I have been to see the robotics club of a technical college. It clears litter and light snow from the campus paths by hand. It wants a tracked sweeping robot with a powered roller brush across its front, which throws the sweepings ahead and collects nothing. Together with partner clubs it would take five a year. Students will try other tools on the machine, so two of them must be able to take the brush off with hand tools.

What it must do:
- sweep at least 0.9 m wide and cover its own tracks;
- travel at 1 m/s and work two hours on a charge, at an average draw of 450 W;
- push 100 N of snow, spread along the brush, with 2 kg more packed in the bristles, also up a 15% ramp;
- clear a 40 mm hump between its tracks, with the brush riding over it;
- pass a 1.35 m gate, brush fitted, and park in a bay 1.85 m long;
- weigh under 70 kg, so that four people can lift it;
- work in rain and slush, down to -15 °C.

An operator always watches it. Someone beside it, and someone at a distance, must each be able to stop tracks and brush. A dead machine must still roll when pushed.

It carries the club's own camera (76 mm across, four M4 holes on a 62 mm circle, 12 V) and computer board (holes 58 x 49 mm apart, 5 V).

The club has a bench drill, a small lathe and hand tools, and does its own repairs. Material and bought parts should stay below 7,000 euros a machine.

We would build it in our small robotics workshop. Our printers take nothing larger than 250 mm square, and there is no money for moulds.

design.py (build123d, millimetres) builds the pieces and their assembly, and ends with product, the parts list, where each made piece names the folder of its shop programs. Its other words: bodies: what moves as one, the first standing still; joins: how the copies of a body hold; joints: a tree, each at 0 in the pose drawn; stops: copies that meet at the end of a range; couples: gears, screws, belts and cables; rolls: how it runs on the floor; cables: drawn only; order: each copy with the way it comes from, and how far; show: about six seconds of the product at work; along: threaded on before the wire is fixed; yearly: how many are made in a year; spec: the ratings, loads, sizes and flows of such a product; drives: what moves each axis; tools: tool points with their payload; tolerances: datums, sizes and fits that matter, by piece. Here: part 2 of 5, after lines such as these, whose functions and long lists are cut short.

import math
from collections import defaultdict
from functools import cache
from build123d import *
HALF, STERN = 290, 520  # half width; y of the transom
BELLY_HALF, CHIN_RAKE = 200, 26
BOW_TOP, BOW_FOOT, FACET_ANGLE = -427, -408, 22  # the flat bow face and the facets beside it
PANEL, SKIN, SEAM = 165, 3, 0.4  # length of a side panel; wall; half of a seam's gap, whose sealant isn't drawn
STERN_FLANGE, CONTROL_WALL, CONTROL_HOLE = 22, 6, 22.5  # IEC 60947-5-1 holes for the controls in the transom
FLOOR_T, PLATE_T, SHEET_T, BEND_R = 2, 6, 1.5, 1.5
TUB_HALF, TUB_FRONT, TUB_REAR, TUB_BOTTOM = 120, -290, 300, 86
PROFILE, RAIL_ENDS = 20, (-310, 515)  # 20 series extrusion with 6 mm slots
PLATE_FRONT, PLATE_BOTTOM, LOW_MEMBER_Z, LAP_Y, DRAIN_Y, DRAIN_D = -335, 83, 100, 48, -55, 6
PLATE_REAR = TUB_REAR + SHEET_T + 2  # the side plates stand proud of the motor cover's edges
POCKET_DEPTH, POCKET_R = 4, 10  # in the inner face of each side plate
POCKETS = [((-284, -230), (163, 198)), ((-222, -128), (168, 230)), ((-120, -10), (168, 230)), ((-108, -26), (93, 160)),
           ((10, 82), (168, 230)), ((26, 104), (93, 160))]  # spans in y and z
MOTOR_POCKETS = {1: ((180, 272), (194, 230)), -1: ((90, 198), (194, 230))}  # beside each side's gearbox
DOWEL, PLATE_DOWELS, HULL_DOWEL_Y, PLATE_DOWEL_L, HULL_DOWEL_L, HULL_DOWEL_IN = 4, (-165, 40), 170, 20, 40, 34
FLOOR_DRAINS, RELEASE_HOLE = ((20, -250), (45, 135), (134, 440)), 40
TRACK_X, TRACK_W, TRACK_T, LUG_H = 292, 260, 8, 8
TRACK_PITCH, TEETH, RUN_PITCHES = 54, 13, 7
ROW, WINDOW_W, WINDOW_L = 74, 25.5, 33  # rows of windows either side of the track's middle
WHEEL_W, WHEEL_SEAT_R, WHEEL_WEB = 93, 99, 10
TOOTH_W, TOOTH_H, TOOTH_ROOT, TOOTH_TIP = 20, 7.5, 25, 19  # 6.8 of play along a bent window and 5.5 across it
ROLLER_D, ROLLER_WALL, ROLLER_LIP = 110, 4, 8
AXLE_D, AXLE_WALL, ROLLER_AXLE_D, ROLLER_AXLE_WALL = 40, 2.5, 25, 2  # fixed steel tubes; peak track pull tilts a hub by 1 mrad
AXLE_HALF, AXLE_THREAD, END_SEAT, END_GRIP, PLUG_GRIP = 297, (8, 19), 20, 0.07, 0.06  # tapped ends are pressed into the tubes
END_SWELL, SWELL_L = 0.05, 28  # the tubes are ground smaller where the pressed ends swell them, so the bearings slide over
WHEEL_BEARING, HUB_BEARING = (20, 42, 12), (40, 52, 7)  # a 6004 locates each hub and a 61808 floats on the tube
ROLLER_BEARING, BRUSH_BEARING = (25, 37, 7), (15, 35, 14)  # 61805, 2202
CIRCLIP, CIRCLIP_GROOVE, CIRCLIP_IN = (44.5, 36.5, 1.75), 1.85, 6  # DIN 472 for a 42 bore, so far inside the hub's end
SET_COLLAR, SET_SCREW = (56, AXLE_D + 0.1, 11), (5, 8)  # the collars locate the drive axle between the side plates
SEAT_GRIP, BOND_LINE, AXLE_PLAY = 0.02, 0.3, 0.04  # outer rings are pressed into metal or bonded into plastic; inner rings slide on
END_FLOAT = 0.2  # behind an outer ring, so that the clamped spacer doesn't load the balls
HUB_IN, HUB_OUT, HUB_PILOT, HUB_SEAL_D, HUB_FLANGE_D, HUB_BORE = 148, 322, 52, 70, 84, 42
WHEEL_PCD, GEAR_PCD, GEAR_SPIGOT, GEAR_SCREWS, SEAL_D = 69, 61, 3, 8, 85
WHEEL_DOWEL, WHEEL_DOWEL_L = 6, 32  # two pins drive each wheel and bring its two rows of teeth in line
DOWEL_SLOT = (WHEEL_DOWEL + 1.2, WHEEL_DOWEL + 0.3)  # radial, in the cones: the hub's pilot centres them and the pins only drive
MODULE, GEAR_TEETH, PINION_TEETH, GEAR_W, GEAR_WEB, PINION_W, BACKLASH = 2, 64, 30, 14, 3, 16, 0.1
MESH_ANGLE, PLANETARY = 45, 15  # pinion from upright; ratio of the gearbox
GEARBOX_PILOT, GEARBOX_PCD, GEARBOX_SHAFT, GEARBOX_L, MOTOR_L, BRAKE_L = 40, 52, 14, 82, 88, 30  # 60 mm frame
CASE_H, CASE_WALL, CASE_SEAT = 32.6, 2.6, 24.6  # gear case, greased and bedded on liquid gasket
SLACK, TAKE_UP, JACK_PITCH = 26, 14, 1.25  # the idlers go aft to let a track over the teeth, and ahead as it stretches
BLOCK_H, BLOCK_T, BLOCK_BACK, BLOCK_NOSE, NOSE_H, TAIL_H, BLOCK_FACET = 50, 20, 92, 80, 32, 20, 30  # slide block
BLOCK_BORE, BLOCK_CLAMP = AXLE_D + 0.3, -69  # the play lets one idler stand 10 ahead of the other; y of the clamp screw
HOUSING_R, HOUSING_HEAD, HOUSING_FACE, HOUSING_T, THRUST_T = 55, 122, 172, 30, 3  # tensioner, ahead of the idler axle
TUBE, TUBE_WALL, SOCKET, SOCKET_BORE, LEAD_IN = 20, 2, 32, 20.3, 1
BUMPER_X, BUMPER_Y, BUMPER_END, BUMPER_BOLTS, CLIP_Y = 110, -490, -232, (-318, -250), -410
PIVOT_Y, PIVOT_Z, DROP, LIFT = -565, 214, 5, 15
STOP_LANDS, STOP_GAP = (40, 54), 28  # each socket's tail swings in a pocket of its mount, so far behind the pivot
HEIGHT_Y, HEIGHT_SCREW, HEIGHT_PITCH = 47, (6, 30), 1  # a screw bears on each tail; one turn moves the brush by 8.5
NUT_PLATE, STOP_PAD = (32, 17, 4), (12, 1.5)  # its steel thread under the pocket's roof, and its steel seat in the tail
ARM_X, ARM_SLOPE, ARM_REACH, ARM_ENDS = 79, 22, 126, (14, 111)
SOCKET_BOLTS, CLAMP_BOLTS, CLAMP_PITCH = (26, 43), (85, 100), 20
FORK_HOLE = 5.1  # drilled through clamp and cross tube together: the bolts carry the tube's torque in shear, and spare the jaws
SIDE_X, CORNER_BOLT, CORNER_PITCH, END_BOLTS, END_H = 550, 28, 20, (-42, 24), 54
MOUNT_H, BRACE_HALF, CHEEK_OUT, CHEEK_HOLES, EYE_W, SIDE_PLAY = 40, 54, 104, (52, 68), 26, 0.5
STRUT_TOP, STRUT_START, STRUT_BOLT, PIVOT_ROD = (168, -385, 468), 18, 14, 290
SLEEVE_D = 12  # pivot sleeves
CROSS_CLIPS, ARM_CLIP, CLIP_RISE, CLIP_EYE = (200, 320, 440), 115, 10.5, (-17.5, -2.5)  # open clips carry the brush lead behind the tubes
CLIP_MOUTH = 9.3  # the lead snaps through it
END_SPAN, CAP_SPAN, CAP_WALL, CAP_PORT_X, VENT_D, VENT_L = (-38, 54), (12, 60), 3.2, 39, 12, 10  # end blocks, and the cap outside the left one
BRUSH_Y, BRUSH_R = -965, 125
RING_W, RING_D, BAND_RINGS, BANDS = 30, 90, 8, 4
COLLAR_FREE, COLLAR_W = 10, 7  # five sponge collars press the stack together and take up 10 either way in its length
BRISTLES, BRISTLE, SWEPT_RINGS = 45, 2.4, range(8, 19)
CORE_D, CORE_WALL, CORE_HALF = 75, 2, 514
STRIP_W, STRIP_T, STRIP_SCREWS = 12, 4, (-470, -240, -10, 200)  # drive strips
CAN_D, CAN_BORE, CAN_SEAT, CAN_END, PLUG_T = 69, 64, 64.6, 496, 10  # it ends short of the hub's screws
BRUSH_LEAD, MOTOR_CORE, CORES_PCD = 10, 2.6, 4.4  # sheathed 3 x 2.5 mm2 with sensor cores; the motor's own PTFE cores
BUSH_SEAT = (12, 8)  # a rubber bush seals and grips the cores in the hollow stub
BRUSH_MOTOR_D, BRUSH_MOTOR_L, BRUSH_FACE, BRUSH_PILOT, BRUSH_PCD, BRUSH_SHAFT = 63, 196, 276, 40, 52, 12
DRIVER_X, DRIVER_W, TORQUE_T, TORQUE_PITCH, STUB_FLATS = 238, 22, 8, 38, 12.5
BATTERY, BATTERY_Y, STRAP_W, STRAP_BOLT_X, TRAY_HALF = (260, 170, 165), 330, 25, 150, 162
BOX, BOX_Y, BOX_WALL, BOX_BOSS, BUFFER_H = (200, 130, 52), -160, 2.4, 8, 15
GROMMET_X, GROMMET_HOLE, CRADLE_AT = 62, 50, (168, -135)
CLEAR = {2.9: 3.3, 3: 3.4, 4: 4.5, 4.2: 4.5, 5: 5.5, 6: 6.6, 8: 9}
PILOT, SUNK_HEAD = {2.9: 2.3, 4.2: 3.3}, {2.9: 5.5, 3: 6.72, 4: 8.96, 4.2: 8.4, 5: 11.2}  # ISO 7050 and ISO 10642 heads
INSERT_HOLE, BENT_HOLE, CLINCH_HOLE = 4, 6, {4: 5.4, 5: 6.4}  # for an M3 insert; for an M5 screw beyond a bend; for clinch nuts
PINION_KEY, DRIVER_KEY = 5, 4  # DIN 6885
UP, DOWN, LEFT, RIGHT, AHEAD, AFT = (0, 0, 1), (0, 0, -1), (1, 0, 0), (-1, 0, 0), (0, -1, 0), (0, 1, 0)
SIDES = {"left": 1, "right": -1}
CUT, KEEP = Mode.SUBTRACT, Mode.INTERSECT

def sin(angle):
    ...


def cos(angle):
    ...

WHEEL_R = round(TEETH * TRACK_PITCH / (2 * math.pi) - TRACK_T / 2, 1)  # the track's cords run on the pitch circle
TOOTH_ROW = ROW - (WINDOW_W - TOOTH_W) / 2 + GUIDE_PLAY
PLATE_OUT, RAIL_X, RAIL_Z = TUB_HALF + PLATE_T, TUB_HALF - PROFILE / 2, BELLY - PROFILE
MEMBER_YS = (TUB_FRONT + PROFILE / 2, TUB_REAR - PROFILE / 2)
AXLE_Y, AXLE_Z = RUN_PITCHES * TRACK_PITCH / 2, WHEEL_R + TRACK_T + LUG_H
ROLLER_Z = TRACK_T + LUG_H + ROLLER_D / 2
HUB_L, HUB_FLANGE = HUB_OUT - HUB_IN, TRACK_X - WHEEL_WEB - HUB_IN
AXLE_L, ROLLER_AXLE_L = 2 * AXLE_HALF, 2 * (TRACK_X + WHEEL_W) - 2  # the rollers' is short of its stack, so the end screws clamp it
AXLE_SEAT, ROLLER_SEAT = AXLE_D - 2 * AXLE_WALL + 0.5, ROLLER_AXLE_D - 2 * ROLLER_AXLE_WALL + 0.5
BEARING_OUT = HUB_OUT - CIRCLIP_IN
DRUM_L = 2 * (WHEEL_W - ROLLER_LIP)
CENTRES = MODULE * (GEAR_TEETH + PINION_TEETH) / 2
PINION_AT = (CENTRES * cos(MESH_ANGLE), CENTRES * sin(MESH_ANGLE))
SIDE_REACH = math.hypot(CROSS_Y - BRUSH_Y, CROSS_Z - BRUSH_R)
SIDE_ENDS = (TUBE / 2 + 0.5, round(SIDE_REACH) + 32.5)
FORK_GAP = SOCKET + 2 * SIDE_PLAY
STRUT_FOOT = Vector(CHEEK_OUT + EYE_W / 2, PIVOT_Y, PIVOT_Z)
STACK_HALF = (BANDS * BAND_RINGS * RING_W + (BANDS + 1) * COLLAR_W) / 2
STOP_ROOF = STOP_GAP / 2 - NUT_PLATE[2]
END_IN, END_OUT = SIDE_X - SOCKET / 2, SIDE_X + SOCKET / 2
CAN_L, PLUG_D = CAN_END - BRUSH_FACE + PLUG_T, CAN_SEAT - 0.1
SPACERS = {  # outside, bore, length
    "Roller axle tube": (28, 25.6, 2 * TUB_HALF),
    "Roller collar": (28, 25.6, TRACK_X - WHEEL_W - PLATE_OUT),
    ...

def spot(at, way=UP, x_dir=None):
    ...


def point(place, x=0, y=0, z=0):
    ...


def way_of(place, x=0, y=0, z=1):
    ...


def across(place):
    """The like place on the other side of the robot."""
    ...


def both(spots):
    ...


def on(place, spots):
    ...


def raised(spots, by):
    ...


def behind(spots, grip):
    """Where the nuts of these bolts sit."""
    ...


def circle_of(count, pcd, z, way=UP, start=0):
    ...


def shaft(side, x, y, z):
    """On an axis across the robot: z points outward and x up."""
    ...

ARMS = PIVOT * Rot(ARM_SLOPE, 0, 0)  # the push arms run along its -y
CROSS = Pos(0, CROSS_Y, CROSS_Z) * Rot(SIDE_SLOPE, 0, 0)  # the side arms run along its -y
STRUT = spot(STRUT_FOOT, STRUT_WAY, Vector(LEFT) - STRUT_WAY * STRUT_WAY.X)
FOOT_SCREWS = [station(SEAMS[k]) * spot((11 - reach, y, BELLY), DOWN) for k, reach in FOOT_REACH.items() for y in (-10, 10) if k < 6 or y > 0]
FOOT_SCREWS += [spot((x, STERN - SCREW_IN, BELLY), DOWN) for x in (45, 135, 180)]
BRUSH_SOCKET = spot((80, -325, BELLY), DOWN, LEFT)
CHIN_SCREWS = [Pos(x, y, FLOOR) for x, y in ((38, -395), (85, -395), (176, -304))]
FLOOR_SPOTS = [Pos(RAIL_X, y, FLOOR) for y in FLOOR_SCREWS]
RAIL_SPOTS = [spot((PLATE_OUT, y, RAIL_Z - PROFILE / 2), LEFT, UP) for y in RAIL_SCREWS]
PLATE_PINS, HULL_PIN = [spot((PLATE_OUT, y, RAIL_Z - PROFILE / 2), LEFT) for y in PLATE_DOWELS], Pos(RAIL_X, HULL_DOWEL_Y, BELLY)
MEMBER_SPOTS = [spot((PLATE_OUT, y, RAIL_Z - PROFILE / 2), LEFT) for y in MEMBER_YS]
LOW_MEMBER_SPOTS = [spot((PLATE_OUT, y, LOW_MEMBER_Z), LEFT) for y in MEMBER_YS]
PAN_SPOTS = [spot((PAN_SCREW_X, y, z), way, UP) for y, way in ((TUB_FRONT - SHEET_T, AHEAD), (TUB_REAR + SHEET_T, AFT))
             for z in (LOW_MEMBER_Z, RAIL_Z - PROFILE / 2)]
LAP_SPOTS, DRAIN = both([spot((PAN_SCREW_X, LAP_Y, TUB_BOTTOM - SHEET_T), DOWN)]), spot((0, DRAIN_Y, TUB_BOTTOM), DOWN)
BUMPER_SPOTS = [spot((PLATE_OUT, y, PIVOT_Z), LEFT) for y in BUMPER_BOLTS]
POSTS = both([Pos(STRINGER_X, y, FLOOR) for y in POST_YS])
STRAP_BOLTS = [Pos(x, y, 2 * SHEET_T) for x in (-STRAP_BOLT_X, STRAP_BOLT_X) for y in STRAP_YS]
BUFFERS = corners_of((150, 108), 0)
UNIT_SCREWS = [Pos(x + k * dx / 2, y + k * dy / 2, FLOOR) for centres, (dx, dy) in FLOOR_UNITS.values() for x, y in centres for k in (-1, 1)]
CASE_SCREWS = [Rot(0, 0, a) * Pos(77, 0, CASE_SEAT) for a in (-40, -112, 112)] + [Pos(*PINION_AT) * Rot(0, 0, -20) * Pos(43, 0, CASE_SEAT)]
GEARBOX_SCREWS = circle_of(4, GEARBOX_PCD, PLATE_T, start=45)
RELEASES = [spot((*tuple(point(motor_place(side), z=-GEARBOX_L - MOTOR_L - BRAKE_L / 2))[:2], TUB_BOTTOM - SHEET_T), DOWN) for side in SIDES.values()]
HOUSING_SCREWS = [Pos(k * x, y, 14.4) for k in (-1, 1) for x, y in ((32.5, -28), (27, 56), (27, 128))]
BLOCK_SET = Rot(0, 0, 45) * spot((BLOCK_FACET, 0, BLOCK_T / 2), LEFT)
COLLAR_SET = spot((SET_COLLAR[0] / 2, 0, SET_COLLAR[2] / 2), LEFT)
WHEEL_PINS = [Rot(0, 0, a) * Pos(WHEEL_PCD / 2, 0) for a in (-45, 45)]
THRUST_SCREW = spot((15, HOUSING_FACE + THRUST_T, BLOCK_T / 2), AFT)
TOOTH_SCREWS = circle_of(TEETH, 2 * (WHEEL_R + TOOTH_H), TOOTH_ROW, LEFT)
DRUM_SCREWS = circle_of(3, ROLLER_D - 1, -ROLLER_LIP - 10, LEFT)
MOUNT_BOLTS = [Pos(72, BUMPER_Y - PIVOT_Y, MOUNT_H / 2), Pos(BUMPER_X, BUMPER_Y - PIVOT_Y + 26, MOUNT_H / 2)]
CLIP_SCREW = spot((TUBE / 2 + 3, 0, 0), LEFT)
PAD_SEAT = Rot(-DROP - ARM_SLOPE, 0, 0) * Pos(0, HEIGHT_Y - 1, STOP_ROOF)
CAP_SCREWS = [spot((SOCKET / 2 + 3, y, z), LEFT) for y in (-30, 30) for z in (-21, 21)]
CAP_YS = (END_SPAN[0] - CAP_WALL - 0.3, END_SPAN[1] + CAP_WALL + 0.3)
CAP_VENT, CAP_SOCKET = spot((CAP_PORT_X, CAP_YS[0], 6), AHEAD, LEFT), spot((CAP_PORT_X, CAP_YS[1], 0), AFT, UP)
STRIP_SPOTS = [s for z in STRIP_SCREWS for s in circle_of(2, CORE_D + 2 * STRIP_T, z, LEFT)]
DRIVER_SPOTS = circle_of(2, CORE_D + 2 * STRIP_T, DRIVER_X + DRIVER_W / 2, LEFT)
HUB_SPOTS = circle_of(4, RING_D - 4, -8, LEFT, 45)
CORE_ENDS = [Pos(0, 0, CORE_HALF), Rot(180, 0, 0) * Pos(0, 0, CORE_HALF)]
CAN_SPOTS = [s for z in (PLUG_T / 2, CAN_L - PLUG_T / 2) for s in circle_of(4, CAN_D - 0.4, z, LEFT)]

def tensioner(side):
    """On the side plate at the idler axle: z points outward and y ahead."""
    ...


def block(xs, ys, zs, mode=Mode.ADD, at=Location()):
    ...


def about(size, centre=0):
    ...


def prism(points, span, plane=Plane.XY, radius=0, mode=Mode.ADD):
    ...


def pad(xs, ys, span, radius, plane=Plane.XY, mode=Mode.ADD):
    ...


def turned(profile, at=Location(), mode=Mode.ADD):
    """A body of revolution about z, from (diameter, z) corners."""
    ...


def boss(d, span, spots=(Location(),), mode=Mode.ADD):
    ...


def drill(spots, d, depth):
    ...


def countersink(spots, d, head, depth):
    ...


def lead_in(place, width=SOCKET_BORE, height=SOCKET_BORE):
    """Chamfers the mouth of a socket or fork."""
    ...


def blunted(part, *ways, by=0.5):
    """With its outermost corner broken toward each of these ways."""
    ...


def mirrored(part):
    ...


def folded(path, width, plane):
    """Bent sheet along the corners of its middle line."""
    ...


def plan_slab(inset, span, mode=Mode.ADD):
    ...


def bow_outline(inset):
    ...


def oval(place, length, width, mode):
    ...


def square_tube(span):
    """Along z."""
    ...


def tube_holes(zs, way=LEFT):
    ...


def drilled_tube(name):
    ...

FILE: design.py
# ======== Chassis

def slotted_section(cells):
    """Outline and voids of a 20 series extrusion, so many cells high."""
    half, corner, lip = PROFILE / 2, 1, 0.3
    slot = [(half, -3.1 - lip), (half - lip, -3.1), (8.2, -3.1), (8.2, -5.5), (6.6, -5.5), (3.5, -2.3)]
    face = slot + [(a, -b) for a, b in slot[::-1]]
    centres = [PROFILE * (k - (cells - 1) / 2) for k in range(cells)]
    outline = []
    for angle, row in ((0, centres), (90, centres[-1:]), (180, centres[::-1]), (270, centres[:1])):
        run = [((half, corner - half), row[0]), *((p, c) for c in row for p in face), ((half, half - corner), row[-1])]
        outline += [(round(a * cos(angle) - b * sin(angle), 2), round(a * sin(angle) + b * cos(angle) + c, 2)) for (a, b), c in run]
    void = [(2.2, -6.3), (5.1, -2.9), (8.2, -2.9), (8.2, 2.9), (5.1, 2.9), (2.2, 6.3)]
    return outline, [void + [(-a, -b) for a, b in void]] * (cells - 1), centres


EXTRUSIONS = {"Rail": (2, RAIL_ENDS), "Cross member": (2, about(2 * (TUB_HALF - PROFILE))), "Low cross member": (1, about(2 * TUB_HALF))}
RAIL_HOLES = [spot((PROFILE / 2, k * PROFILE / 2, y), LEFT) for y in MEMBER_YS for k in (-1, 1)]
RAIL_PIN_HOLES, RAIL_PIN_SEAT = [spot((PROFILE / 2, -PROFILE / 2, y), LEFT) for y in PLATE_DOWELS], spot((0, PROFILE, HULL_DOWEL_Y), AFT)
PORT_D, PORT_THREAD = 4.2, 22


def port_spots(centres, span):
    return [spot((0, c, z), way) for c in centres for z, way in zip(span, (DOWN, UP))]


def extrusion(name):
    cells, span = EXTRUSIONS[name]
    outline, voids, centres = slotted_section(cells)
    with BuildPart() as bar:
        prism(outline, span)
        for void in voids:
            prism(void, span, mode=CUT)
        boss(PORT_D, span, [Pos(0, c) for c in centres], CUT)
        if name == "Rail":
            drill(RAIL_HOLES, CLEAR[5], PROFILE)
            drill(RAIL_PIN_HOLES, DOWEL + 0.1, PROFILE)
            drill([RAIL_PIN_SEAT], DOWEL, 2 * PROFILE)
        else:
            drill(port_spots(centres, span), 5, PORT_THREAD)
    return bar.part


def make_rail():
    return extrusion("Rail")


def make_cross_member():
    return extrusion("Cross member")


def make_low_cross_member():
    return extrusion("Low cross member")


def side_plate_holes(side):
    """Cut, drilled, tapped, reamed and bored holes as (y, z, diameter)."""
    rear = shaft(side, 0, AXLE_Y, AXLE_Z)
    motor = rear * Pos(*PINION_AT)

    def flat(spots, d):
        return [(s.position.Y, s.position.Z, d) for s in spots]

    clear = flat(RAIL_SPOTS + MEMBER_SPOTS + LOW_MEMBER_SPOTS, CLEAR[5]) + flat(BUMPER_SPOTS, CLEAR[6])
    tapped = flat(on(rear, CASE_SCREWS) + on(tensioner(side), HOUSING_SCREWS), 5) + flat([tensioner(side) * Pos(0, BLOCK_CLAMP)], 6)
    bores = [(0, ROLLER_Z, ROLLER_AXLE_D + 0.1), (AXLE_Y, AXLE_Z, AXLE_D + AXLE_PLAY), *flat([motor], GEARBOX_PILOT)]
    return clear, flat(on(motor, GEARBOX_SCREWS), CLEAR[5]), tapped, flat(PLATE_PINS, DOWEL), bores


def side_plate_outline():
    with BuildSketch() as outline:
        with Locations(((PLATE_FRONT + PLATE_REAR) / 2, (PLATE_BOTTOM + RAIL_Z) / 2)):
            RectangleRounded(PLATE_REAR - PLATE_FRONT, RAIL_Z - PLATE_BOTTOM, 4)
        with Locations((AXLE_Y, AXLE_Z)):
            Circle(73)
        with Locations((0, ROLLER_Z + 5)):
            Circle(27)
        with Locations(((SLACK - TAKE_UP) / 2 - AXLE_Y, AXLE_Z)):
            SlotCenterToCenter(SLACK + TAKE_UP, AXLE_D + 0.4, mode=CUT)
    return outline.sketch


def side_plate(side):
    with BuildPart() as plate:
        extrude(side_plate_outline(), PLATE_T)
        for ys, zs in [*POCKETS, MOTOR_POCKETS[side]]:
            pad(ys, zs, about(2 * POCKET_DEPTH, 0 if side > 0 else PLATE_T), POCKET_R, mode=CUT)
        for y, z, d in sum(side_plate_holes(side), []):
            drill([Pos(y, z, PLATE_T)], d, PLATE_T)
    return plate.part


def make_left_side_plate():
    return side_plate(1)


def make_right_side_plate():
    return side_plate(-1)


PAN_W, PAN_NECK = 2 * TUB_HALF - 0.6, 2 * (TUB_HALF - PROFILE) - 1
PANS = {  # y of the upright, z of the bottom, y of the free end; depth of the notches; holes
    "Belly pan": ((TUB_FRONT - SHEET_T / 2, TUB_BOTTOM + SHEET_T / 2, LAP_Y + 12), RAIL_Z - PIVOT_Z + 11,
                  [(both(PAN_SPOTS[:2]), BENT_HOLE), (raised(LAP_SPOTS, -SHEET_T), CLINCH_HOLE[5]), ([DRAIN], DRAIN_D)]),
    "Motor cover": ((TUB_REAR + SHEET_T / 2, TUB_BOTTOM - SHEET_T / 2, LAP_Y - 12), PROFILE + 1,
                    [(both(PAN_SPOTS[2:]) + LAP_SPOTS, BENT_HOLE), (RELEASES, RELEASE_HOLE)]),
}


def pan_path(y, z, end):
    return [(y, RAIL_Z), (y, z), (end, z)]


def pan(corner, notch, holes):
    with BuildPart() as sheet:
        folded(pan_path(*corner), PAN_W, Plane.YZ)
        for side in SIDES.values():
            block((side * PAN_NECK / 2, side * TUB_HALF), about(10, corner[0]), (RAIL_Z - notch, RAIL_Z), CUT)
        for spots, d in holes:
            drill(spots, d, SHEET_T + 1)
    return sheet.part


def make_belly_pan():
    return pan(*PANS["Belly pan"])


def make_motor_cover():  # comes off by itself, so that a motor is changed with the tracks on
    return pan(*PANS["Motor cover"])


def make_floor_plate():
    def pierce(spots, d):
        boss(d, (0, FLOOR_T), [Pos(s.position.X, s.position.Y) for s in spots], CUT)

    inset = SKIN + 0.6
    with BuildPart() as floor:
        plan_slab(inset, (0, FLOOR_T))
        prism(bow_outline(inset), (0, FLOOR_T))
        block(about(2 * BELLY_HALF - 1), (BOW_FOOT + inset, STERN), (0, FLOOR_T), KEEP)
        pierce(both(FOOT_SCREWS), CLEAR[4.2])
        pierce(both(CHIN_SCREWS), CLEAR[3])
        pierce(both(FLOOR_SPOTS) + POSTS, CLEAR[5])
        pierce(on(Pos(0, BOX_Y), BUFFERS), CLEAR[4])
        pierce(UNIT_SCREWS, CLINCH_HOLE[4])
        pierce(on(Pos(0, BATTERY_Y), STRAP_BOLTS), CLINCH_HOLE[5])
        pierce(both([Pos(GROMMET_X, AXLE_Y)]), GROMMET_HOLE)
        pierce([BRUSH_SOCKET], CONTROL_HOLE)
        pierce(both([HULL_PIN]), DOWEL + 0.4)
        pierce(both([Pos(*at) for at in FLOOR_DRAINS]), DRAIN_D)
    return floor.part


BUMPER_L = BUMPER_END - BUMPER_Y
BUMPER_LEG_HOLES = [(tube_holes([y - BUMPER_Y for y in BUMPER_BOLTS]), CLEAR[6], TUBE + 3), (tube_holes([26], AFT), CLEAR[5], TUBE + 3),
                    (tube_holes([CLIP_Y - BUMPER_Y]), PILOT[2.9], 5)]
BUMPER_BAR_HOLES = [(tube_holes(about(2 * MOUNT_BOLTS[0].position.X), AFT), CLEAR[5], TUBE + 3), (tube_holes([0]), PILOT[2.9], 5)]


def make_bumper_leg():
    with BuildPart() as leg:
        square_tube((-TUBE, BUMPER_L))
        split(bisect_by=Plane((0, 0, 0), z_dir=(1, 0, 1)))
        for hole in BUMPER_LEG_HOLES:
            drill(*hole)
    return leg.part


def make_bumper_bar():
    with BuildPart() as bar:
        square_tube(about(2 * (BUMPER_X + TUBE)))
        for side in SIDES.values():
            split(bisect_by=Plane((0, 0, side * BUMPER_X), z_dir=(1, 0, -side)))
        for hole in BUMPER_BAR_HOLES:
            drill(*hole)
    return bar.part


def make_lead_clip():
    with BuildPart() as clip:
        pad(about(TUBE + 6), (-TUBE / 2, TUBE / 2 + 3), about(20), 1.5, Plane.XZ)
        pad((-25, -11), (-TUBE / 2, 5), about(20), 1.5, Plane.XZ)  # open eye for an attachment's lead
        block((TUBE / 2 - SOCKET_BORE, TUBE / 2), about(22), (-TUBE, TUBE / 2), CUT)
        boss(BRUSH_LEAD + 0.2, about(22), [spot((CLIP_EYE[0], 0, CLIP_EYE[1]), AFT)], CUT)
        block(about(CLIP_MOUTH, CLIP_EYE[0]), about(22), (-TUBE, CLIP_EYE[1]), CUT)
        drill([CLIP_SCREW], CLEAR[2.9], 4)
    return clip.part


def make_tube_clip():  # the brush lead snaps in, plugs and all
    with BuildPart() as clip:
        pad((-6, 18), about(14), (0, 3), 2)
        block((7, 18), about(8), (0, CLIP_RISE))
        boss(BRUSH_LEAD + 3.6, (7, 18), [spot((0, 0, CLIP_RISE), LEFT)])
        boss(BRUSH_LEAD + 0.2, (7, 18), [spot((0, 0, CLIP_RISE), LEFT)], CUT)
        block((7, 18), about(CLIP_MOUTH), (CLIP_RISE, 2 * CLIP_RISE), CUT)
        drill([Pos(0, 0, 3)], CLEAR[2.9], 3)
    return blunted(clip.part, UP, by=1)


# ======== Running gear

def track_spot(pitches):
    """On the track's outer face, so many pitches on from the top of the rear wheel."""
    lap = RUN_PITCHES + TEETH / 2
    half, rest = divmod(pitches % (2 * lap), lap)
    run = min(rest, RUN_PITCHES)
    return Rot(180 * half, 0, 0) * Pos(0, AXLE_Y - run * TRACK_PITCH) * Rot((rest - run) * 360 / TEETH, 0, 0) * Pos(0, 0, WHEEL_R + TRACK_T)


PITCHES = range(2 * RUN_PITCHES + TEETH)


def make_track():
    wave = [(TRACK_W * (k / 14 - 0.5), 1.5 * (-1) ** k) for k in range(15)]
    with BuildPart() as lug:
        prism([(x, y - 4) for x, y in wave] + [(x, y + 4) for x, y in wave[::-1]], (-2, LUG_H))
        for x in (-ROW, ROW):
            block(about(WINDOW_W + 2, x), about(20), (-2, LUG_H), CUT)
    with BuildPart() as track:
        with BuildSketch(Plane.YZ):
            SlotCenterToCenter(2 * AXLE_Y, 2 * (WHEEL_R + TRACK_T))
            SlotCenterToCenter(2 * AXLE_Y, 2 * WHEEL_R, mode=CUT)
        extrude(amount=TRACK_W / 2, both=True)
        with Locations(*[track_spot(k + 0.5) for k in PITCHES]):
            add(lug.part)
        with Locations(*[track_spot(k) * Pos(x, 0) for k in PITCHES for x in (-ROW, ROW)]):
            Box(WINDOW_W, WINDOW_L, 3 * TRACK_T, mode=CUT)
    return track.part


def make_track_clips():
    """The steel clips that the track comes with: two folded tabs on each bar between windows."""
    with BuildPart() as tab:
        prism([(-4, 0), (4, 0), (4, 3), (2.5, 5), (-2.5, 5), (-4, 3)], about(WINDOW_W - 3), Plane.YZ)
    with BuildPart() as clips:
        with Locations(*[track_spot(k + 0.5 + d) * Pos(x, 0) for k in PITCHES for d in (-0.11, 0.11) for x in (-ROW, ROW)]):
            add(tab.part)
    return clips.part


def make_wheel_cone():
    seat, lip, hub = 2 * WHEEL_SEAT_R - 0.3, 2 * WHEEL_R - 1, HUB_FLANGE_D + 4
    shoulder = TOOTH_ROW + TOOTH_W / 2 - 6
    with BuildPart() as spoke:
        prism([(hub / 2, 2), (seat / 2 - 2, 59), (seat / 2 - 2, WHEEL_W - 2), (hub / 2, 30)], about(4.4), Plane.XZ)
        prism([(-6, TOOTH_ROW), (0, TOOTH_ROW - 8), (6, TOOTH_ROW), (0, TOOTH_ROW + 8)], (86, seat / 2 - 2), Plane.YZ)
    with BuildPart() as window:
        prism([(-12, -6), (24, 0), (-12, 6)], about(14), Plane((63, 0, 22), (1, 0, 1), (-1, 0, 1)), 1.5)
    with BuildPart() as wheel:
        turned([(HUB_PILOT + 1.2, 0), (hub, 0), (seat, 59), (seat, shoulder), (lip, shoulder + (lip - seat) / 2), (lip, WHEEL_W),
                (seat - 2, WHEEL_W), (seat - 7, WHEEL_W - 4), (seat - 7, 59), (hub + 12, WHEEL_WEB), (HUB_PILOT + 0.2, WHEEL_WEB), (HUB_PILOT + 0.2, 0.5)])
        with PolarLocations(0, TEETH, 180 / TEETH):
            add(window.part, mode=CUT)
        with PolarLocations(0, TEETH):
            add(spoke.part)
        drill(TOOTH_SCREWS, PILOT[4.2], 26)
        drill(circle_of(4, WHEEL_PCD, WHEEL_WEB), CLEAR[6], WHEEL_WEB)
        with BuildSketch():
            with Locations(*WHEEL_PINS):
                SlotOverall(*DOWEL_SLOT)
        extrude(amount=WHEEL_WEB, mode=CUT)
    return wheel.part


SPROCKET_SPAN, SPROCKET_CONE = about(TOOTH_W, TOOTH_ROW), 5.85


def sprocket_outline():
    flank = [(WHEEL_R - 4, TOOTH_ROOT / 2), (WHEEL_R + 3, TOOTH_ROOT / 2), (WHEEL_R + TOOTH_H, TOOTH_TIP / 2)]
    with BuildSketch() as outline:
        Circle(WHEEL_R)
        with PolarLocations(0, TEETH):
            Polygon(*[(r, -side) for r, side in flank], *flank[::-1], align=None)
        fillet([v for v in outline.vertices() if Vector(v).length < WHEEL_R + 0.1], 3.5)
    return outline.sketch


def make_sprocket():
    (inner, outer), seat = SPROCKET_SPAN, 2 * WHEEL_SEAT_R
    with BuildPart() as ring:
        extrude(Pos(0, 0, inner) * sprocket_outline(), TOOTH_W, dir=UP)
        turned([(0, inner), (seat, inner), (seat, outer - SPROCKET_CONE), (seat + 2 * SPROCKET_CONE, outer), (0, outer)], mode=CUT)
        countersink(TOOTH_SCREWS, CLEAR[4.2], SUNK_HEAD[4.2], 17)
    return ring.part


HUB_OUTSIDE = [(HUB_SEAL_D - 2, 0), (HUB_SEAL_D, 1.5), (HUB_SEAL_D, 16), (HUB_BORE + 5, 42), (HUB_BORE + 5, HUB_FLANGE - 12),
               (HUB_FLANGE_D, HUB_FLANGE - 12), (HUB_FLANGE_D, HUB_FLANGE), (HUB_PILOT, HUB_FLANGE), (HUB_PILOT, HUB_L - 1), (HUB_PILOT - 2, HUB_L)]
HUB_SEATS = (GEAR_SPIGOT + HUB_BEARING[2], BEARING_OUT - HUB_IN - WHEEL_BEARING[2])  # where the two outer rings stop
HUB_LAND, HUB_RELIEF = (36, HUB_SEATS[1] - 3), (48, HUB_SEATS[0] + 2)
HUB_TAPS = [(circle_of(GEAR_SCREWS, GEAR_PCD, 0, DOWN), 4, 11), (circle_of(4, WHEEL_PCD, HUB_FLANGE), 6, 12)]


def bearing_seat(bearing, mouth, floor):
    d = bearing[1] - SEAT_GRIP
    return [(d + 1, mouth), (d, mouth + math.copysign(0.5, floor - mouth)), (d, floor)]


HUB_INNER_END = [*bearing_seat(HUB_BEARING, 0, HUB_SEATS[0]), (HUB_RELIEF[0], HUB_SEATS[0]), HUB_RELIEF]
HUB_OUTER_END = bearing_seat(WHEEL_BEARING, HUB_L, HUB_SEATS[1])


def make_wheel_hub():
    with BuildPart() as hub:
        bore = [(HUB_LAND[0], HUB_SEATS[1]), HUB_LAND, (HUB_BORE, HUB_LAND[1]), (HUB_BORE, HUB_RELIEF[1])]
        turned(HUB_OUTSIDE + HUB_OUTER_END + bore + HUB_INNER_END[::-1])
        boss(CIRCLIP[0], (0, CIRCLIP_GROOVE), [Pos(0, 0, HUB_L - CIRCLIP_IN)], CUT)
        for tap in HUB_TAPS:
            drill(*tap)
        drill(raised(WHEEL_PINS, HUB_FLANGE), WHEEL_DOWEL, 12)
    return hub.part


def involute_teeth(teeth, width):
    pitch = MODULE * teeth / 2
    base, root, tip = pitch * cos(20), pitch - 1.25 * MODULE, pitch + MODULE

    def unwound(r):
        angle = math.acos(min(base / r, 1))
        return math.tan(angle) - angle

    def flank(k, hand):
        radii = [root + (tip - root) * i / 6 for i in range(7)]
        turns = [2 * math.pi * k / teeth + hand * ((math.pi * MODULE / 2 - BACKLASH) / (2 * pitch) + unwound(pitch) - unwound(r)) for r in radii]
        return [(r * math.cos(a), r * math.sin(a)) for r, a in zip(radii, turns)]

    with BuildSketch() as outline:
        with BuildLine():
            for k in range(teeth):
                Spline(*flank(k, -1))
                RadiusArc(flank(k, -1)[-1], flank(k, 1)[-1], -tip)
                Spline(*flank(k, 1))
                RadiusArc(flank(k, 1)[0], flank(k + 1, -1)[0], -root)
        make_face()
    extrude(outline.sketch, width, dir=UP)


GEAR_RECESS, GEAR_BORE = 112, 47
GEAR_HOLES = [(circle_of(GEAR_SCREWS, GEAR_PCD, GEAR_W), CLEAR[4]), (circle_of(GEAR_SCREWS, 88, GEAR_W, start=180 / GEAR_SCREWS), 20)]
GEAR_NOSE = [(HUB_BEARING[1] - less, GEAR_W + z) for less, z in ((0.06, 0), (0.06, GEAR_SPIGOT - 0.7), (1, GEAR_SPIGOT - 0.2))]


def make_final_gear():
    with BuildPart() as gear:
        involute_teeth(GEAR_TEETH, GEAR_W)
        end = GEAR_NOSE[-1][1]
        turned([(0, GEAR_W), *GEAR_NOSE, (0, end)])
        boss(GEAR_RECESS, (0, GEAR_W - GEAR_WEB), mode=CUT)
        boss(GEAR_BORE, (0, end), mode=CUT)
        for spots, d in GEAR_HOLES:
            drill(spots, d, GEAR_WEB)
    return gear.part


def keyway_floor(d, key):
    return (d + key) / 2 - 0.2


def keyed_bore(d, key, length):
    """DIN 6885 keyway toward +x."""
    turned([(0, 0), (d + 1, 0), (d, 0.5), (d, length - 0.5), (d + 1, length), (0, length)], mode=CUT)
    block((0, keyway_floor(d, key)), about(key), (0, length), CUT)  # without the broach's R0.25 corners


def make_pinion():
    with BuildPart() as pinion:
        involute_teeth(PINION_TEETH, PINION_W)
        keyed_bore(GEARBOX_SHAFT, PINION_KEY, PINION_W)
    return pinion.part


def case_outline(more):
    big, small = (MODULE * (teeth / 2 + 1) + 2.5 + more for teeth in (GEAR_TEETH, PINION_TEETH))
    lean = math.degrees(math.acos((big - small) / CENTRES))
    a, b = (big * cos(lean), big * sin(lean)), (CENTRES + small * cos(lean), small * sin(lean))
    with BuildSketch() as outline:
        with BuildLine():
            ThreePointArc(a, (-big, 0), (a[0], -a[1]))
            Line((a[0], -a[1]), (b[0], -b[1]))
            ThreePointArc((b[0], -b[1]), (CENTRES + small, 0), b)
            Line(b, a)
        make_face()
    return Rot(0, 0, MESH_ANGLE) * outline.sketch

def make_gear_case():
    with BuildPart() as case:
        extrude(case_outline(CASE_WALL), CASE_H, dir=UP)
        boss(15, (-CASE_SEAT, CASE_H - CASE_SEAT), CASE_SCREWS)
        extrude(case_outline(0), CASE_H - CASE_WALL, dir=UP, mode=CUT)
        boss(SEAL_D + 10, (CASE_H - 9, CASE_H))
        seat = [(-6, -10), (-6, -8), (0, -8), (0, -1), (-0.8, -1), (-0.8, -0.6), (0.4, 0)]  # for a DIN 3760 seal, with a barb over it
        turned([(0, CASE_H - 10), *((SEAL_D + d, CASE_H + z) for d, z in seat), (0, CASE_H)], mode=CUT)
        drill(CASE_SCREWS, CLEAR[5], CASE_SEAT)
        boss(10, (0, 10), CASE_SCREWS, CUT)
    return case.part


AXLES = {"Wheel axle": (AXLE_D, AXLE_WALL, AXLE_SEAT, AXLE_L), "Roller axle": (ROLLER_AXLE_D, ROLLER_AXLE_WALL, ROLLER_SEAT, ROLLER_AXLE_L)}


def tube_axle(d, wall, seat, length):
    """Ground outside, and bored at each end."""
    ground, eased = d - AXLE_PLAY, d - AXLE_PLAY - END_SWELL
    end = [(d - 2 * wall, END_SEAT), (seat, END_SEAT), (seat, 0.3), (seat + 0.6, 0), (d - 1.6, 0), (eased, 0.8), (eased, SWELL_L), (ground, SWELL_L)]
    with BuildPart() as axle:
        turned(end + [(across_d, length - z) for across_d, z in end[::-1]])
    return axle.part


def make_wheel_axle():
    return tube_axle(*AXLES["Wheel axle"])


def make_roller_axle():
    return tube_axle(*AXLES["Roller axle"])


END_TIP, END_SHOULDER = BEARING_OUT - AXLE_HALF - 0.5, BEARING_OUT - AXLE_HALF - WHEEL_BEARING[2]
END_JOURNAL = [(WHEEL_BEARING[0] - 1.6, END_TIP), *((WHEEL_BEARING[0] - AXLE_PLAY, z) for z in (END_TIP - 0.8, END_SHOULDER)),
               (25, END_SHOULDER), (25, 2.5), (AXLE_D - 1, 2.5), (AXLE_D - 1, 0)]
END_SHANK = [(AXLE_SEAT - 1, 2 - END_SEAT), (AXLE_SEAT + END_GRIP, 3.5 - END_SEAT), (AXLE_SEAT + END_GRIP, 0)]
ROLLER_PLUG = [(ROLLER_SEAT - 0.4, 0), (ROLLER_SEAT + PLUG_GRIP, 1), (ROLLER_SEAT + PLUG_GRIP, END_SEAT)]


def make_axle_end():  # carries a wheel's outer bearing
    with BuildPart() as end:
        turned([(0, END_SHANK[0][1]), *END_SHANK, *END_JOURNAL[::-1], (0, END_TIP)])
        drill([Pos(0, 0, END_TIP)], *AXLE_THREAD)
    return end.part


def make_roller_plug():
    with BuildPart() as plug:
        turned([(AXLE_THREAD[0], 0), *ROLLER_PLUG, (AXLE_THREAD[0], END_SEAT)])
    return plug.part


def ring(outside, bore, length):
    with BuildPart() as tube:
        boss(outside, (0, length))
        boss(bore, (0, length), mode=CUT)
    return tube.part


def make_drive_collar():
    with BuildPart() as collar:
        add(ring(*SET_COLLAR))
        drill([COLLAR_SET], SET_SCREW[0], 11)
    return collar.part


def make_roller_axle_tube():
    return ring(*SPACERS["Roller axle tube"])


def make_roller_collar():
    return ring(*SPACERS["Roller collar"])


def make_roller_spacer():
    return ring(*SPACERS["Roller spacer"])


def make_stub_collar():
    return ring(*SPACERS["Stub collar"])


def make_pivot_sleeve():
    return ring(*SPACERS["Pivot sleeve"])


def make_roller_end():
    """z = 0 is the outer face."""
    seat, width = ROLLER_BEARING[1] + BOND_LINE, ROLLER_BEARING[2] + END_FLOAT
    plug, depth = ROLLER_D - 2 * ROLLER_WALL - 0.4, ROLLER_LIP + 20
    guide = SPACERS["Roller spacer"][0] + 0.8  # keeps the spacer in line for the axle
    with BuildPart() as spoke:
        prism([(seat / 2 + 2, 0), (plug / 2 - 2, 0), (plug / 2 - 2, -depth), (guide / 2 + 2, -depth), (guide / 2 + 2, -width - 8), (seat / 2 + 2, -width - 2)],
              about(2.6), Plane.XZ)
    with BuildPart() as end:
        turned([(plug - 5, 0), (ROLLER_D - 2, 0), (ROLLER_D - 1, -0.5), (ROLLER_D - 1, -ROLLER_LIP), (plug, -ROLLER_LIP), (plug, 1 - depth), (plug - 2, -depth),
                (70, -depth), (plug - 5, -6)])
        turned([(seat + 1, 0), (seat + 7, 0), (seat + 7, -width - 4), (guide + 7, -width - 10), (guide + 7, -depth), (guide + 2, -depth), (guide, 1 - depth),
                (guide, -width - 5), (seat - 3, -width - 1), (seat - 3, -width), (seat, -width), (seat, -0.5)])
        with PolarLocations(0, 12):
            add(spoke.part)
        drill(DRUM_SCREWS, PILOT[2.9], 11)
    return end.part


def make_roller_drum():
    with BuildPart() as drum:
        boss(ROLLER_D, about(DRUM_L))
        boss(ROLLER_D - 2 * ROLLER_WALL, about(DRUM_L), mode=CUT)
        for turn in (0, 180):
            countersink(on(Rot(turn, 0, 0) * Pos(0, 0, WHEEL_W), DRUM_SCREWS), CLEAR[2.9], SUNK_HEAD[2.9], 5)
    return drum.part


def make_tensioner_housing():
    with BuildPart() as housing:
        pad(about(80), (-40, HOUSING_HEAD), (0, BLOCK_T), 6)
        with BuildPart() as head:
            boss(2 * HOUSING_R, (0, HOUSING_T), [Pos(0, HOUSING_HEAD)])
            chamfer(head.edges().sort_by(Axis.Z)[-1], 3)
        block(about(120), (HOUSING_FACE, 200), (0, HOUSING_T), CUT)
        boss(2 * HOUSING_R - 22, (BLOCK_T, HOUSING_T), [Pos(0, HOUSING_HEAD)], CUT)
        block(about(BLOCK_H + 0.5), (-41, BLOCK_FACET + TAKE_UP), (0, HOUSING_T), CUT)
        block(about(NOSE_H + 0.5), (0, BLOCK_NOSE + TAKE_UP + 2), (0, HOUSING_T), CUT)
        drill([spot((0, HOUSING_FACE, BLOCK_T / 2), AFT)], 10, HOUSING_FACE)
        drill([THRUST_SCREW, across(THRUST_SCREW)], PILOT[2.9], 11)
        drill(HOUSING_SCREWS, CLEAR[5], BLOCK_T)
        boss(10, (0, 20), HOUSING_SCREWS, CUT)
        boss(12, (0, 5), [Pos(k * (AXLE_Z - LOW_MEMBER_Z), -MEMBER_YS[0] - AXLE_Y) for k in (-1, 1)], CUT)  # over a screw head
    return housing.part


BLOCK_WINDOW, CLAMP_SLOT = (27, 64, 14), 7  # room for the jack screw's tip: from, to, width; width of the slot in the tail


def make_slide_block():
    start, end, width = BLOCK_WINDOW
    facet = BLOCK_FACET / cos(45)
    half = [(TAIL_H / 2, -BLOCK_BACK), *((h / 2, h / 2 - facet) for h in (TAIL_H, BLOCK_H)), *((h / 2, facet - h / 2) for h in (BLOCK_H, NOSE_H)), (NOSE_H / 2, BLOCK_NOSE)]
    with BuildPart() as slide:
        prism(half + [(-x, y) for x, y in half[::-1]], (0, BLOCK_T), radius=6)
        boss(BLOCK_BORE, (0, BLOCK_T), mode=CUT)
        oval(Pos(0, (start + end) / 2, BLOCK_T / 2) * Rot(0, 0, 90), end - start, width, CUT)
        oval(Pos(0, BLOCK_CLAMP + (SLACK - TAKE_UP) / 2, BLOCK_T / 2) * Rot(0, 0, 90), SLACK + TAKE_UP + CLAMP_SLOT + 1, CLAMP_SLOT, CUT)
        drill([spot((0, BLOCK_NOSE, BLOCK_T / 2), AFT)], 8, BLOCK_NOSE - end + 4)
        drill([BLOCK_SET], SET_SCREW[0], 12)
    return slide.part


def make_thrust_plate():
    """Spreads the pull of the jack screw's head over the housing."""
    with BuildPart() as plate:
        prism([(-18, -11), (30, -11), (56, -6), (56, 6), (30, 11), (-18, 11)], (0, THRUST_T), radius=4)
        boss(22, (0, THRUST_T), [Pos(-25, 0)])
        for x, d in ((-25, 13), (0, CLEAR[8]), (THRUST_SCREW.position.X, CLEAR[3])):
            drill([Pos(x, 0, THRUST_T)], d, THRUST_T)
    return plate.part


# ======== Brush frame

def make_low_mount():
    """A fork round a corner of the bumper; its origin is on the pivot."""
    bar = BUMPER_Y - PIVOT_Y
    with BuildPart() as mount:
        prism([(BRACE_HALF, 21), (CHEEK_OUT, 21), (CHEEK_OUT, 34), (130, 44), (130, bar + 36), (92, bar + 36), (BRACE_HALF, bar + 12)], about(MOUNT_H), radius=3)
        block((BRACE_HALF, CHEEK_OUT), (0, 25), about(MOUNT_H))
        boss(MOUNT_H, (BRACE_HALF, CHEEK_OUT), [spot((0, 0, 0), LEFT)])
        block(about(FORK_GAP, ARM_X), (-MOUNT_H, STOP_LANDS[0]), about(MOUNT_H), CUT)
        block(about(FORK_GAP, ARM_X), (0, STOP_LANDS[1] + 3), about(STOP_GAP), CUT)
        block((50, BUMPER_X + SOCKET_BORE / 2), (bar - TUBE / 2, bar + 40), about(SOCKET_BORE), CUT)
        block((BUMPER_X, 140), (bar + TUBE / 2, bar + 40), about(SOCKET_BORE), CUT)
        drill([spot((130, y, 0), LEFT) for y in CHEEK_HOLES], CLEAR[5], 8)
        boss(8.3, (0, 140), [spot((0, 0, 0), LEFT)], CUT)
        lead_in(spot((ARM_X, -MOUNT_H / 2, 0), AHEAD, LEFT), FORK_GAP + 2 * LEAD_IN, MOUNT_H)
        lead_in(spot((BUMPER_X - TUBE / 2, bar + 36, 0), AFT, LEFT), SOCKET_BORE + TUBE)
        drill(MOUNT_BOLTS, CLEAR[5], MOUNT_H)
        drill([Pos(ARM_X, HEIGHT_Y, MOUNT_H / 2)], CLEAR[HEIGHT_SCREW[0]], MOUNT_H)
    return mount.part


def make_nut_plate():
    with BuildPart() as plate:
        pad(about(NUT_PLATE[0]), about(NUT_PLATE[1]), (0, NUT_PLATE[2]), 2)
        boss(HEIGHT_SCREW[0], (0, NUT_PLATE[2]), mode=CUT)
    return plate.part


def make_stop_pad():
    with BuildPart() as disc:
        boss(STOP_PAD[0], (0, STOP_PAD[1]))
    return disc.part


FOOT_BOLT = spot((SOCKET / 2 - 2, 0, STRUT_START + 26), LEFT)


def make_strut_foot():
    eye = STRUT.inverse() * spot(STRUT_FOOT, LEFT)
    with BuildPart() as foot:
        pad(about(SOCKET - 4), about(SOCKET - 2), (0, STRUT_START + 40), 4)
        block(about(60), about(60), (-40, -EYE_W / 2), CUT, eye)
        boss(MOUNT_H - 6, about(EYE_W), [eye])
        block(about(SOCKET_BORE), about(SOCKET_BORE), (STRUT_START, 70), CUT)
        lead_in(Pos(0, 0, STRUT_START + 40))
        boss(8.3, about(60), [eye], CUT)
        boss(24, (EYE_W / 2, 30), [eye], CUT)
        drill([FOOT_BOLT], CLEAR[5], SOCKET)
    return foot.part


def make_strut():
    return drilled_tube("Strut")


def make_push_arm():
    return drilled_tube("Push arm")


def make_cross_tube():
    return drilled_tube("Cross tube")


def make_side_arm():
    return drilled_tube("Side arm")


def make_pivot_brace():
    return ring(17, 8.4, 2 * BRACE_HALF)


def arm_bolts(reaches, x=0, height=SOCKET):
    return [Pos(x, -reach, height / 2) for reach in reaches]


def make_arm_socket():
    """Its tail has two lands, which meet the nut plate and the floor of the mount's pocket at the ends of the swing."""
    def land(z, swing):
        ends = (point(Rot(-swing - ARM_SLOPE, 0, 0), 0, y, z) for y in (STOP_LANDS[0] - 2, STOP_LANDS[1]))
        return [(at.Y, at.Z) for at in ends]

    half, mouth = SOCKET / 2, -SOCKET_BOLTS[1] - 11
    tail = land(-STOP_GAP / 2, -LIFT) + land(STOP_ROOF, DROP)[::-1]
    with BuildPart() as socket:
        prism([(mouth, half), (mouth, -half), (0, -half), *tail, (10, half)], about(SOCKET), Plane.YZ)
        chamfer([e for f in socket.faces().filter_by(Axis.X) for e in f.edges()], 1)
        block(about(SOCKET_BORE), (mouth, -ARM_ENDS[0]), about(SOCKET_BORE), CUT)
        lead_in(spot((0, mouth, 0), AHEAD, LEFT))
        drill([PAD_SEAT], STOP_PAD[0] + BOND_LINE, STOP_PAD[1])
        boss(SLEEVE_D + 0.3, about(40), [spot((0, 0, 0), LEFT)], CUT)
        drill(arm_bolts(SOCKET_BOLTS), CLEAR[5], SOCKET)
    return blunted(socket.part, AFT, DOWN)


FORK_BOLTS = [Pos(x, 0, SOCKET / 2) for x in about(CLAMP_PITCH)]
JOINT_BOLTS = arm_bolts([CORNER_BOLT]) + [Pos(-n * CORNER_PITCH, 0, SOCKET / 2) for n in range(3)]


def make_tube_clamp():
    arm = CROSS.inverse() * ARMS
    with BuildPart() as clamp:
        pad(about(SOCKET), about(SOCKET), (CLAMP_BOLTS[0] - 10, ARM_REACH), 3, Plane(arm * Location(Plane.XZ)))
        prism([(-21, -17), (21, -17), (21, 12), (15, 22), (-15, 22), (-21, 12)], about(SOCKET), radius=3)
        block(about(50), (-20, TUBE / 2), about(SOCKET_BORE), CUT)
        block(about(SOCKET_BORE), (-ARM_ENDS[1], 0), about(SOCKET_BORE), CUT, arm)
        lead_in(spot((0, -17, 0), AHEAD, LEFT), 50)
        lead_in(arm * spot((0, 10 - CLAMP_BOLTS[0], 0), AFT, LEFT))
        drill(FORK_BOLTS, FORK_HOLE, SOCKET + 1)
        drill(on(arm, arm_bolts(CLAMP_BOLTS)), CLEAR[5], SOCKET + 1)
        boss(11, (0, 10), FORK_BOLTS + on(arm, arm_bolts(CLAMP_BOLTS)), CUT)
    return blunted(clamp.part, AFT, UP, by=0.6)


def make_corner_joint():
    half, inward, forward = SOCKET / 2, -2 * CORNER_PITCH - 10, -CORNER_BOLT - 16
    with BuildPart() as joint:
        prism([(half, half), (inward, half), (inward, -half), (-half, forward), (half, forward)], about(SOCKET), radius=3)
        block((inward, TUBE / 2), about(SOCKET_BORE), about(SOCKET_BORE), CUT)
        block(about(SOCKET_BORE), (forward, 0), about(SOCKET_BORE), CUT)
        block((inward, -half), (forward, 0), about(SOCKET_BORE), CUT)
        lead_in(spot((inward, 0, 0), RIGHT, AFT))
        lead_in(spot((0, forward, 0), AHEAD, LEFT))
        drill(JOINT_BOLTS, CLEAR[5], SOCKET)
    return joint.part


END_SPOTS = [Pos(0, -END_BOLTS[0], SOCKET / 2), Pos(0, -END_BOLTS[1], END_H / 2)]
TORQUE_BOLTS = [spot((SOCKET / 2 + TORQUE_T, 0, z), LEFT) for z in about(TORQUE_PITCH)]


def end_block(bore, bolts=(), screws=()):
    """On the brush's axis; +x is outward."""
    with BuildPart() as end:
        pad(END_SPAN, about(END_H), about(SOCKET), 6, Plane.YZ)
        chamfer([e for f in end.faces().filter_by(Axis.X) for e in f.edges()], 1)
        block(about(SOCKET_BORE), (SIDE_REACH - SIDE_ENDS[1] - 0.4, 60), about(SOCKET_BORE), CUT)
        lead_in(spot((0, END_SPAN[1], 0), AFT, LEFT))
        drill(screws, PILOT[2.9], 10.5)
        boss(BRUSH_BEARING[0] + 0.2, (-SOCKET, 0), [spot((0, 0, 0), LEFT)], CUT)
        boss(bore, (0, SOCKET), [spot((0, 0, 0), LEFT)], CUT)
        drill(END_SPOTS, CLEAR[5], END_H)
        drill(bolts, CLEAR[5], SOCKET + TORQUE_T)
        for trap in behind(bolts, SOCKET):
            hexagon(HEX[5] + 0.3, (0, TORQUE_T), CUT, Plane(trap))
        boss(10.5, (0, 20), END_SPOTS[:1], CUT)
        boss(15, (0, 30), [*behind(END_SPOTS[:1], SOCKET), *behind(END_SPOTS[1:], (END_H + SOCKET) / 2)], CUT)
    return end.part


def make_drive_end_block():
    return end_block(BRUSH_BEARING[0] + 0.2, TORQUE_BOLTS, CAP_SCREWS)


def make_idle_end_block():
    return mirrored(end_block(8.4))


def make_lead_cap():
    """Shuts the motor's cores in and fends off kerbs."""
    height = END_H + 0.6
    with BuildPart() as cap:
        pad(CAP_YS, about(height + 2 * CAP_WALL), CAP_SPAN, 9, Plane.YZ)
        chamfer(cap.faces().sort_by(Axis.X)[-1].edges(), 3)
        pad((CAP_YS[0] + CAP_WALL, CAP_YS[1] - CAP_WALL), about(height), (0, CAP_SPAN[1] - 4), 6, Plane.YZ, CUT)
        boss(10, (-3, CAP_SPAN[1] - SOCKET / 2 - 4), CAP_SCREWS)
        for screw in CAP_SCREWS:
            turned([(0, -3), (CLEAR[2.9], -3), (CLEAR[2.9], -1.1), (SUNK_HEAD[2.9] + 1, 0.5), (SUNK_HEAD[2.9] + 1, CAP_SPAN[1]), (0, CAP_SPAN[1])], screw, CUT)
        drill([CAP_SOCKET], CONTROL_HOLE, CAP_WALL)
        drill([CAP_VENT], VENT_D + 0.5, CAP_WALL)
    return cap.part


def make_torque_plate():  # holds the motor stub by its flats
    with BuildPart() as plate:
        pad(about(END_H), about(30), (0, TORQUE_T), 8)
        with BuildSketch():
            Circle(BRUSH_BEARING[0] / 2 + 0.15)
            Rectangle(STUB_FLATS + 0.2, 20, mode=KEEP)
        extrude(amount=TORQUE_T, mode=CUT)
        drill(circle_of(2, TORQUE_PITCH, TORQUE_T), CLEAR[5], TORQUE_T)
    return plate.part


# ======== Brush

def bristle_ring(rake, bow, splay=0):
    """A wafer of curved bristles. They leave it raked by about so many degrees, on arcs of about that radius, and may splay toward +z."""
    root, spread = RING_D / 2 - 3, RING_W / 2 - BRISTLE
    with BuildPart() as wafer:
        boss(RING_D, about(RING_W))
        bristles = []
        for k in range(BRISTLES):
            start, radius, reach = rake + 7 * sin(k * 112), bow * (1 + 0.12 * sin(k * 88)), BRUSH_R - BRISTLE / 2 - 1.5 * (k % 3)
            foot = spread * sin(k * 136)
            tip = foot + splay * (1 + sin(k * 136)) / 2 if splay else spread * sin(k * 136 + 70)
            chords = {turn: math.sqrt((2 * radius * sin(turn / 2)) ** 2 - (tip - foot) ** 2) for turn in range(45, 130)}
            curl = max(turn for turn, c in chords.items() if math.hypot(root + c * cos(start + turn / 2), c * sin(start + turn / 2)) <= reach)
            lean = math.degrees(math.atan2(foot - tip, chords[curl]))
            seat = Rot(0, 0, k * 360 / BRISTLES) * Pos(root, 0, foot) * Rot(0, 0, start + curl / 2) * Rot(0, lean, 0) * Rot(0, 0, -curl / 2)
            with BuildSketch(Plane(seat * Location(Plane.YZ)), mode=Mode.PRIVATE) as section:
                Rectangle(BRISTLE, BRISTLE, rotation=45)
            bristles.append(revolve(section.sketch, Axis(point(seat, 0, radius), way_of(seat)), curl, mode=Mode.PRIVATE))
        add(bristles)
        keyed_core(about(RING_W), (0, 90))
    return wafer.part


def keyed_core(span, angles):
    boss(CORE_D + 0.5, span, mode=CUT)
    for angle in angles:
        block(about(CORE_D + 2 * STRIP_T + 0.6), about(STRIP_W + 0.4), span, CUT, Rot(0, 0, angle))


def make_bristle_ring():
    return bristle_ring(8, 76)


def make_swept_bristle_ring():
    return bristle_ring(22, 66)


def make_end_bristle_ring():  # its longest bristles are trimmed to the brush's diameter
    return bristle_ring(4, 90, splay=42)


def make_band_collar():
    with BuildPart() as collar:
        add(ring(RING_D + 4, CORE_D + 0.5, COLLAR_FREE))
        block(about(CORE_D + 2 * STRIP_T + 0.6), about(STRIP_W + 0.4), (0, COLLAR_FREE), CUT)
    return collar.part


CORE_HOLES = [(raised(STRIP_SPOTS, -STRIP_T), PILOT[2.9], 4), (raised(DRIVER_SPOTS, -STRIP_T), CLEAR[5], 5),
              (raised([end * s for end in CORE_ENDS for s in HUB_SPOTS], (CORE_D + 4 - RING_D) / 2), PILOT[2.9], 4)]


def make_brush_core():
    with BuildPart() as core:
        boss(CORE_D, about(2 * CORE_HALF))
        boss(CORE_D - 2 * CORE_WALL, about(2 * CORE_HALF), mode=CUT)
        for hole in CORE_HOLES:
            drill(*hole)
    return core.part


STRIP_X = (CORE_D + STRIP_T) / 2
STRIP_HOLES = [(on(Pos(-STRIP_X, 0), STRIP_SPOTS[::2]), CLEAR[2.9], SUNK_HEAD[2.9], 7), (on(Pos(-STRIP_X, 0), DRIVER_SPOTS[:1]), CLEAR[5], SUNK_HEAD[5], 7)]
STRIP_L = 2 * STACK_HALF - 2


def make_drive_strip():
    with BuildPart() as strip:
        Box(STRIP_T, STRIP_W, STRIP_L)
        for hole in STRIP_HOLES:
            countersink(*hole)
    return strip.part


BRUSH_HUB_SPAN = (STACK_HALF - CORE_HALF, BRUSH_BEARING[2] + 3)
BRUSH_HUB_OUTSIDE = [(RING_D - 4, BRUSH_HUB_SPAN[0]), (RING_D - 4, 2), (46, 12), (44, BRUSH_HUB_SPAN[1])]
BRUSH_HUB_INSIDE = [(CORE_D + 1.8, BRUSH_HUB_SPAN[0]), (CORE_D + 0.2, BRUSH_HUB_SPAN[0] + 0.8), (CORE_D + 0.2, 0), (BRUSH_BEARING[1] + 1, 0),
                    *((BRUSH_BEARING[1] - SEAT_GRIP, z) for z in (0.5, BRUSH_BEARING[2])), (29, BRUSH_BEARING[2]), (29, BRUSH_HUB_SPAN[1])]


def make_brush_hub():
    with BuildPart() as hub:
        turned(BRUSH_HUB_OUTSIDE + BRUSH_HUB_INSIDE[::-1])
        drill(HUB_SPOTS, CLEAR[2.9], 8)
    return hub.part


JOURNAL = BRUSH_BEARING[0] - AXLE_PLAY
IDLE_STUB_L = SIDE_X + TUBE / 2 - CORE_HALF - 0.5
IDLE_STUB = [(20, -4), (20, 0), (JOURNAL, 0), (JOURNAL, IDLE_STUB_L - 0.8), (JOURNAL - 1.6, IDLE_STUB_L)]
STUB_FACE, STUB_BORE = END_OUT - CORE_HALF, 7.5
MOTOR_STUB = [(PLUG_D - 1, CAN_END - CORE_HALF - PLUG_T), (PLUG_D, CAN_END - CORE_HALF - PLUG_T + 0.5), (PLUG_D, CAN_END - CORE_HALF), (20, CAN_END - CORE_HALF),
              (20, 0), (JOURNAL, 0), (JOURNAL, STUB_FACE + TORQUE_T - 1), (12, STUB_FACE + TORQUE_T - 1),
              (12, STUB_FACE + TORQUE_T + 11), (10, STUB_FACE + TORQUE_T + 12)]
STUB_TAPS, IDLE_THREAD = (circle_of(4, PLUG_D, MOTOR_STUB[0][1] + PLUG_T / 2, LEFT), 3, 9), (8, 17)


def make_idle_stub():
    with BuildPart() as stub:
        turned([(0, IDLE_STUB[0][1]), *IDLE_STUB, (0, IDLE_STUB_L)])
        drill([Pos(0, 0, IDLE_STUB_L)], *IDLE_THREAD)
    return stub.part


def make_motor_stub():
    with BuildPart() as stub:
        turned([(STUB_BORE, MOTOR_STUB[0][1]), *MOTOR_STUB, (STUB_BORE, MOTOR_STUB[-1][1])])
        for side in SIDES.values():
            block((side * STUB_FLATS / 2, side * JOURNAL), about(20), (STUB_FACE - 1, STUB_FACE + TORQUE_T), CUT)
        drill(*STUB_TAPS)
        drill([spot((0, 0, MOTOR_STUB[0][1]), DOWN)], *BUSH_SEAT)
    return stub.part


BRUSH_MOTOR_SCREWS = circle_of(4, BRUSH_PCD, 0, DOWN, 45)
FLANGE_TAPS = (circle_of(4, PLUG_D, PLUG_T / 2, LEFT), 3, 13)


def make_motor_can():
    with BuildPart() as can:
        add(ring(CAN_D, CAN_BORE, CAN_L))
        drill([Pos(0, 0, CAN_L), spot((0, 0, 0), DOWN)], CAN_SEAT, PLUG_T + 0.5)
        countersink(CAN_SPOTS, CLEAR[3], SUNK_HEAD[3], 5)
    return can.part


def make_motor_flange():
    with BuildPart() as flange:
        turned([(BRUSH_PILOT, 0), (PLUG_D, 0), (PLUG_D, PLUG_T - 0.5), (PLUG_D - 1, PLUG_T), (BRUSH_PILOT + 1, PLUG_T), (BRUSH_PILOT, PLUG_T - 0.5)])
        drill(BRUSH_MOTOR_SCREWS, CLEAR[5], PLUG_T)
        drill(*FLANGE_TAPS)
    return flange.part


DRIVER_D = CORE_D - 2 * CORE_WALL - 0.3
DRIVER_TAPS = (circle_of(2, DRIVER_D, DRIVER_W / 2, LEFT), 5, 13)


def make_core_driver():
    with BuildPart() as driver:
        boss(DRIVER_D, (0, DRIVER_W))
        chamfer(driver.edges().filter_by(GeomType.CIRCLE), 1)
        keyed_bore(BRUSH_SHAFT, DRIVER_KEY, DRIVER_W)
        drill(*DRIVER_TAPS)
    return driver.part
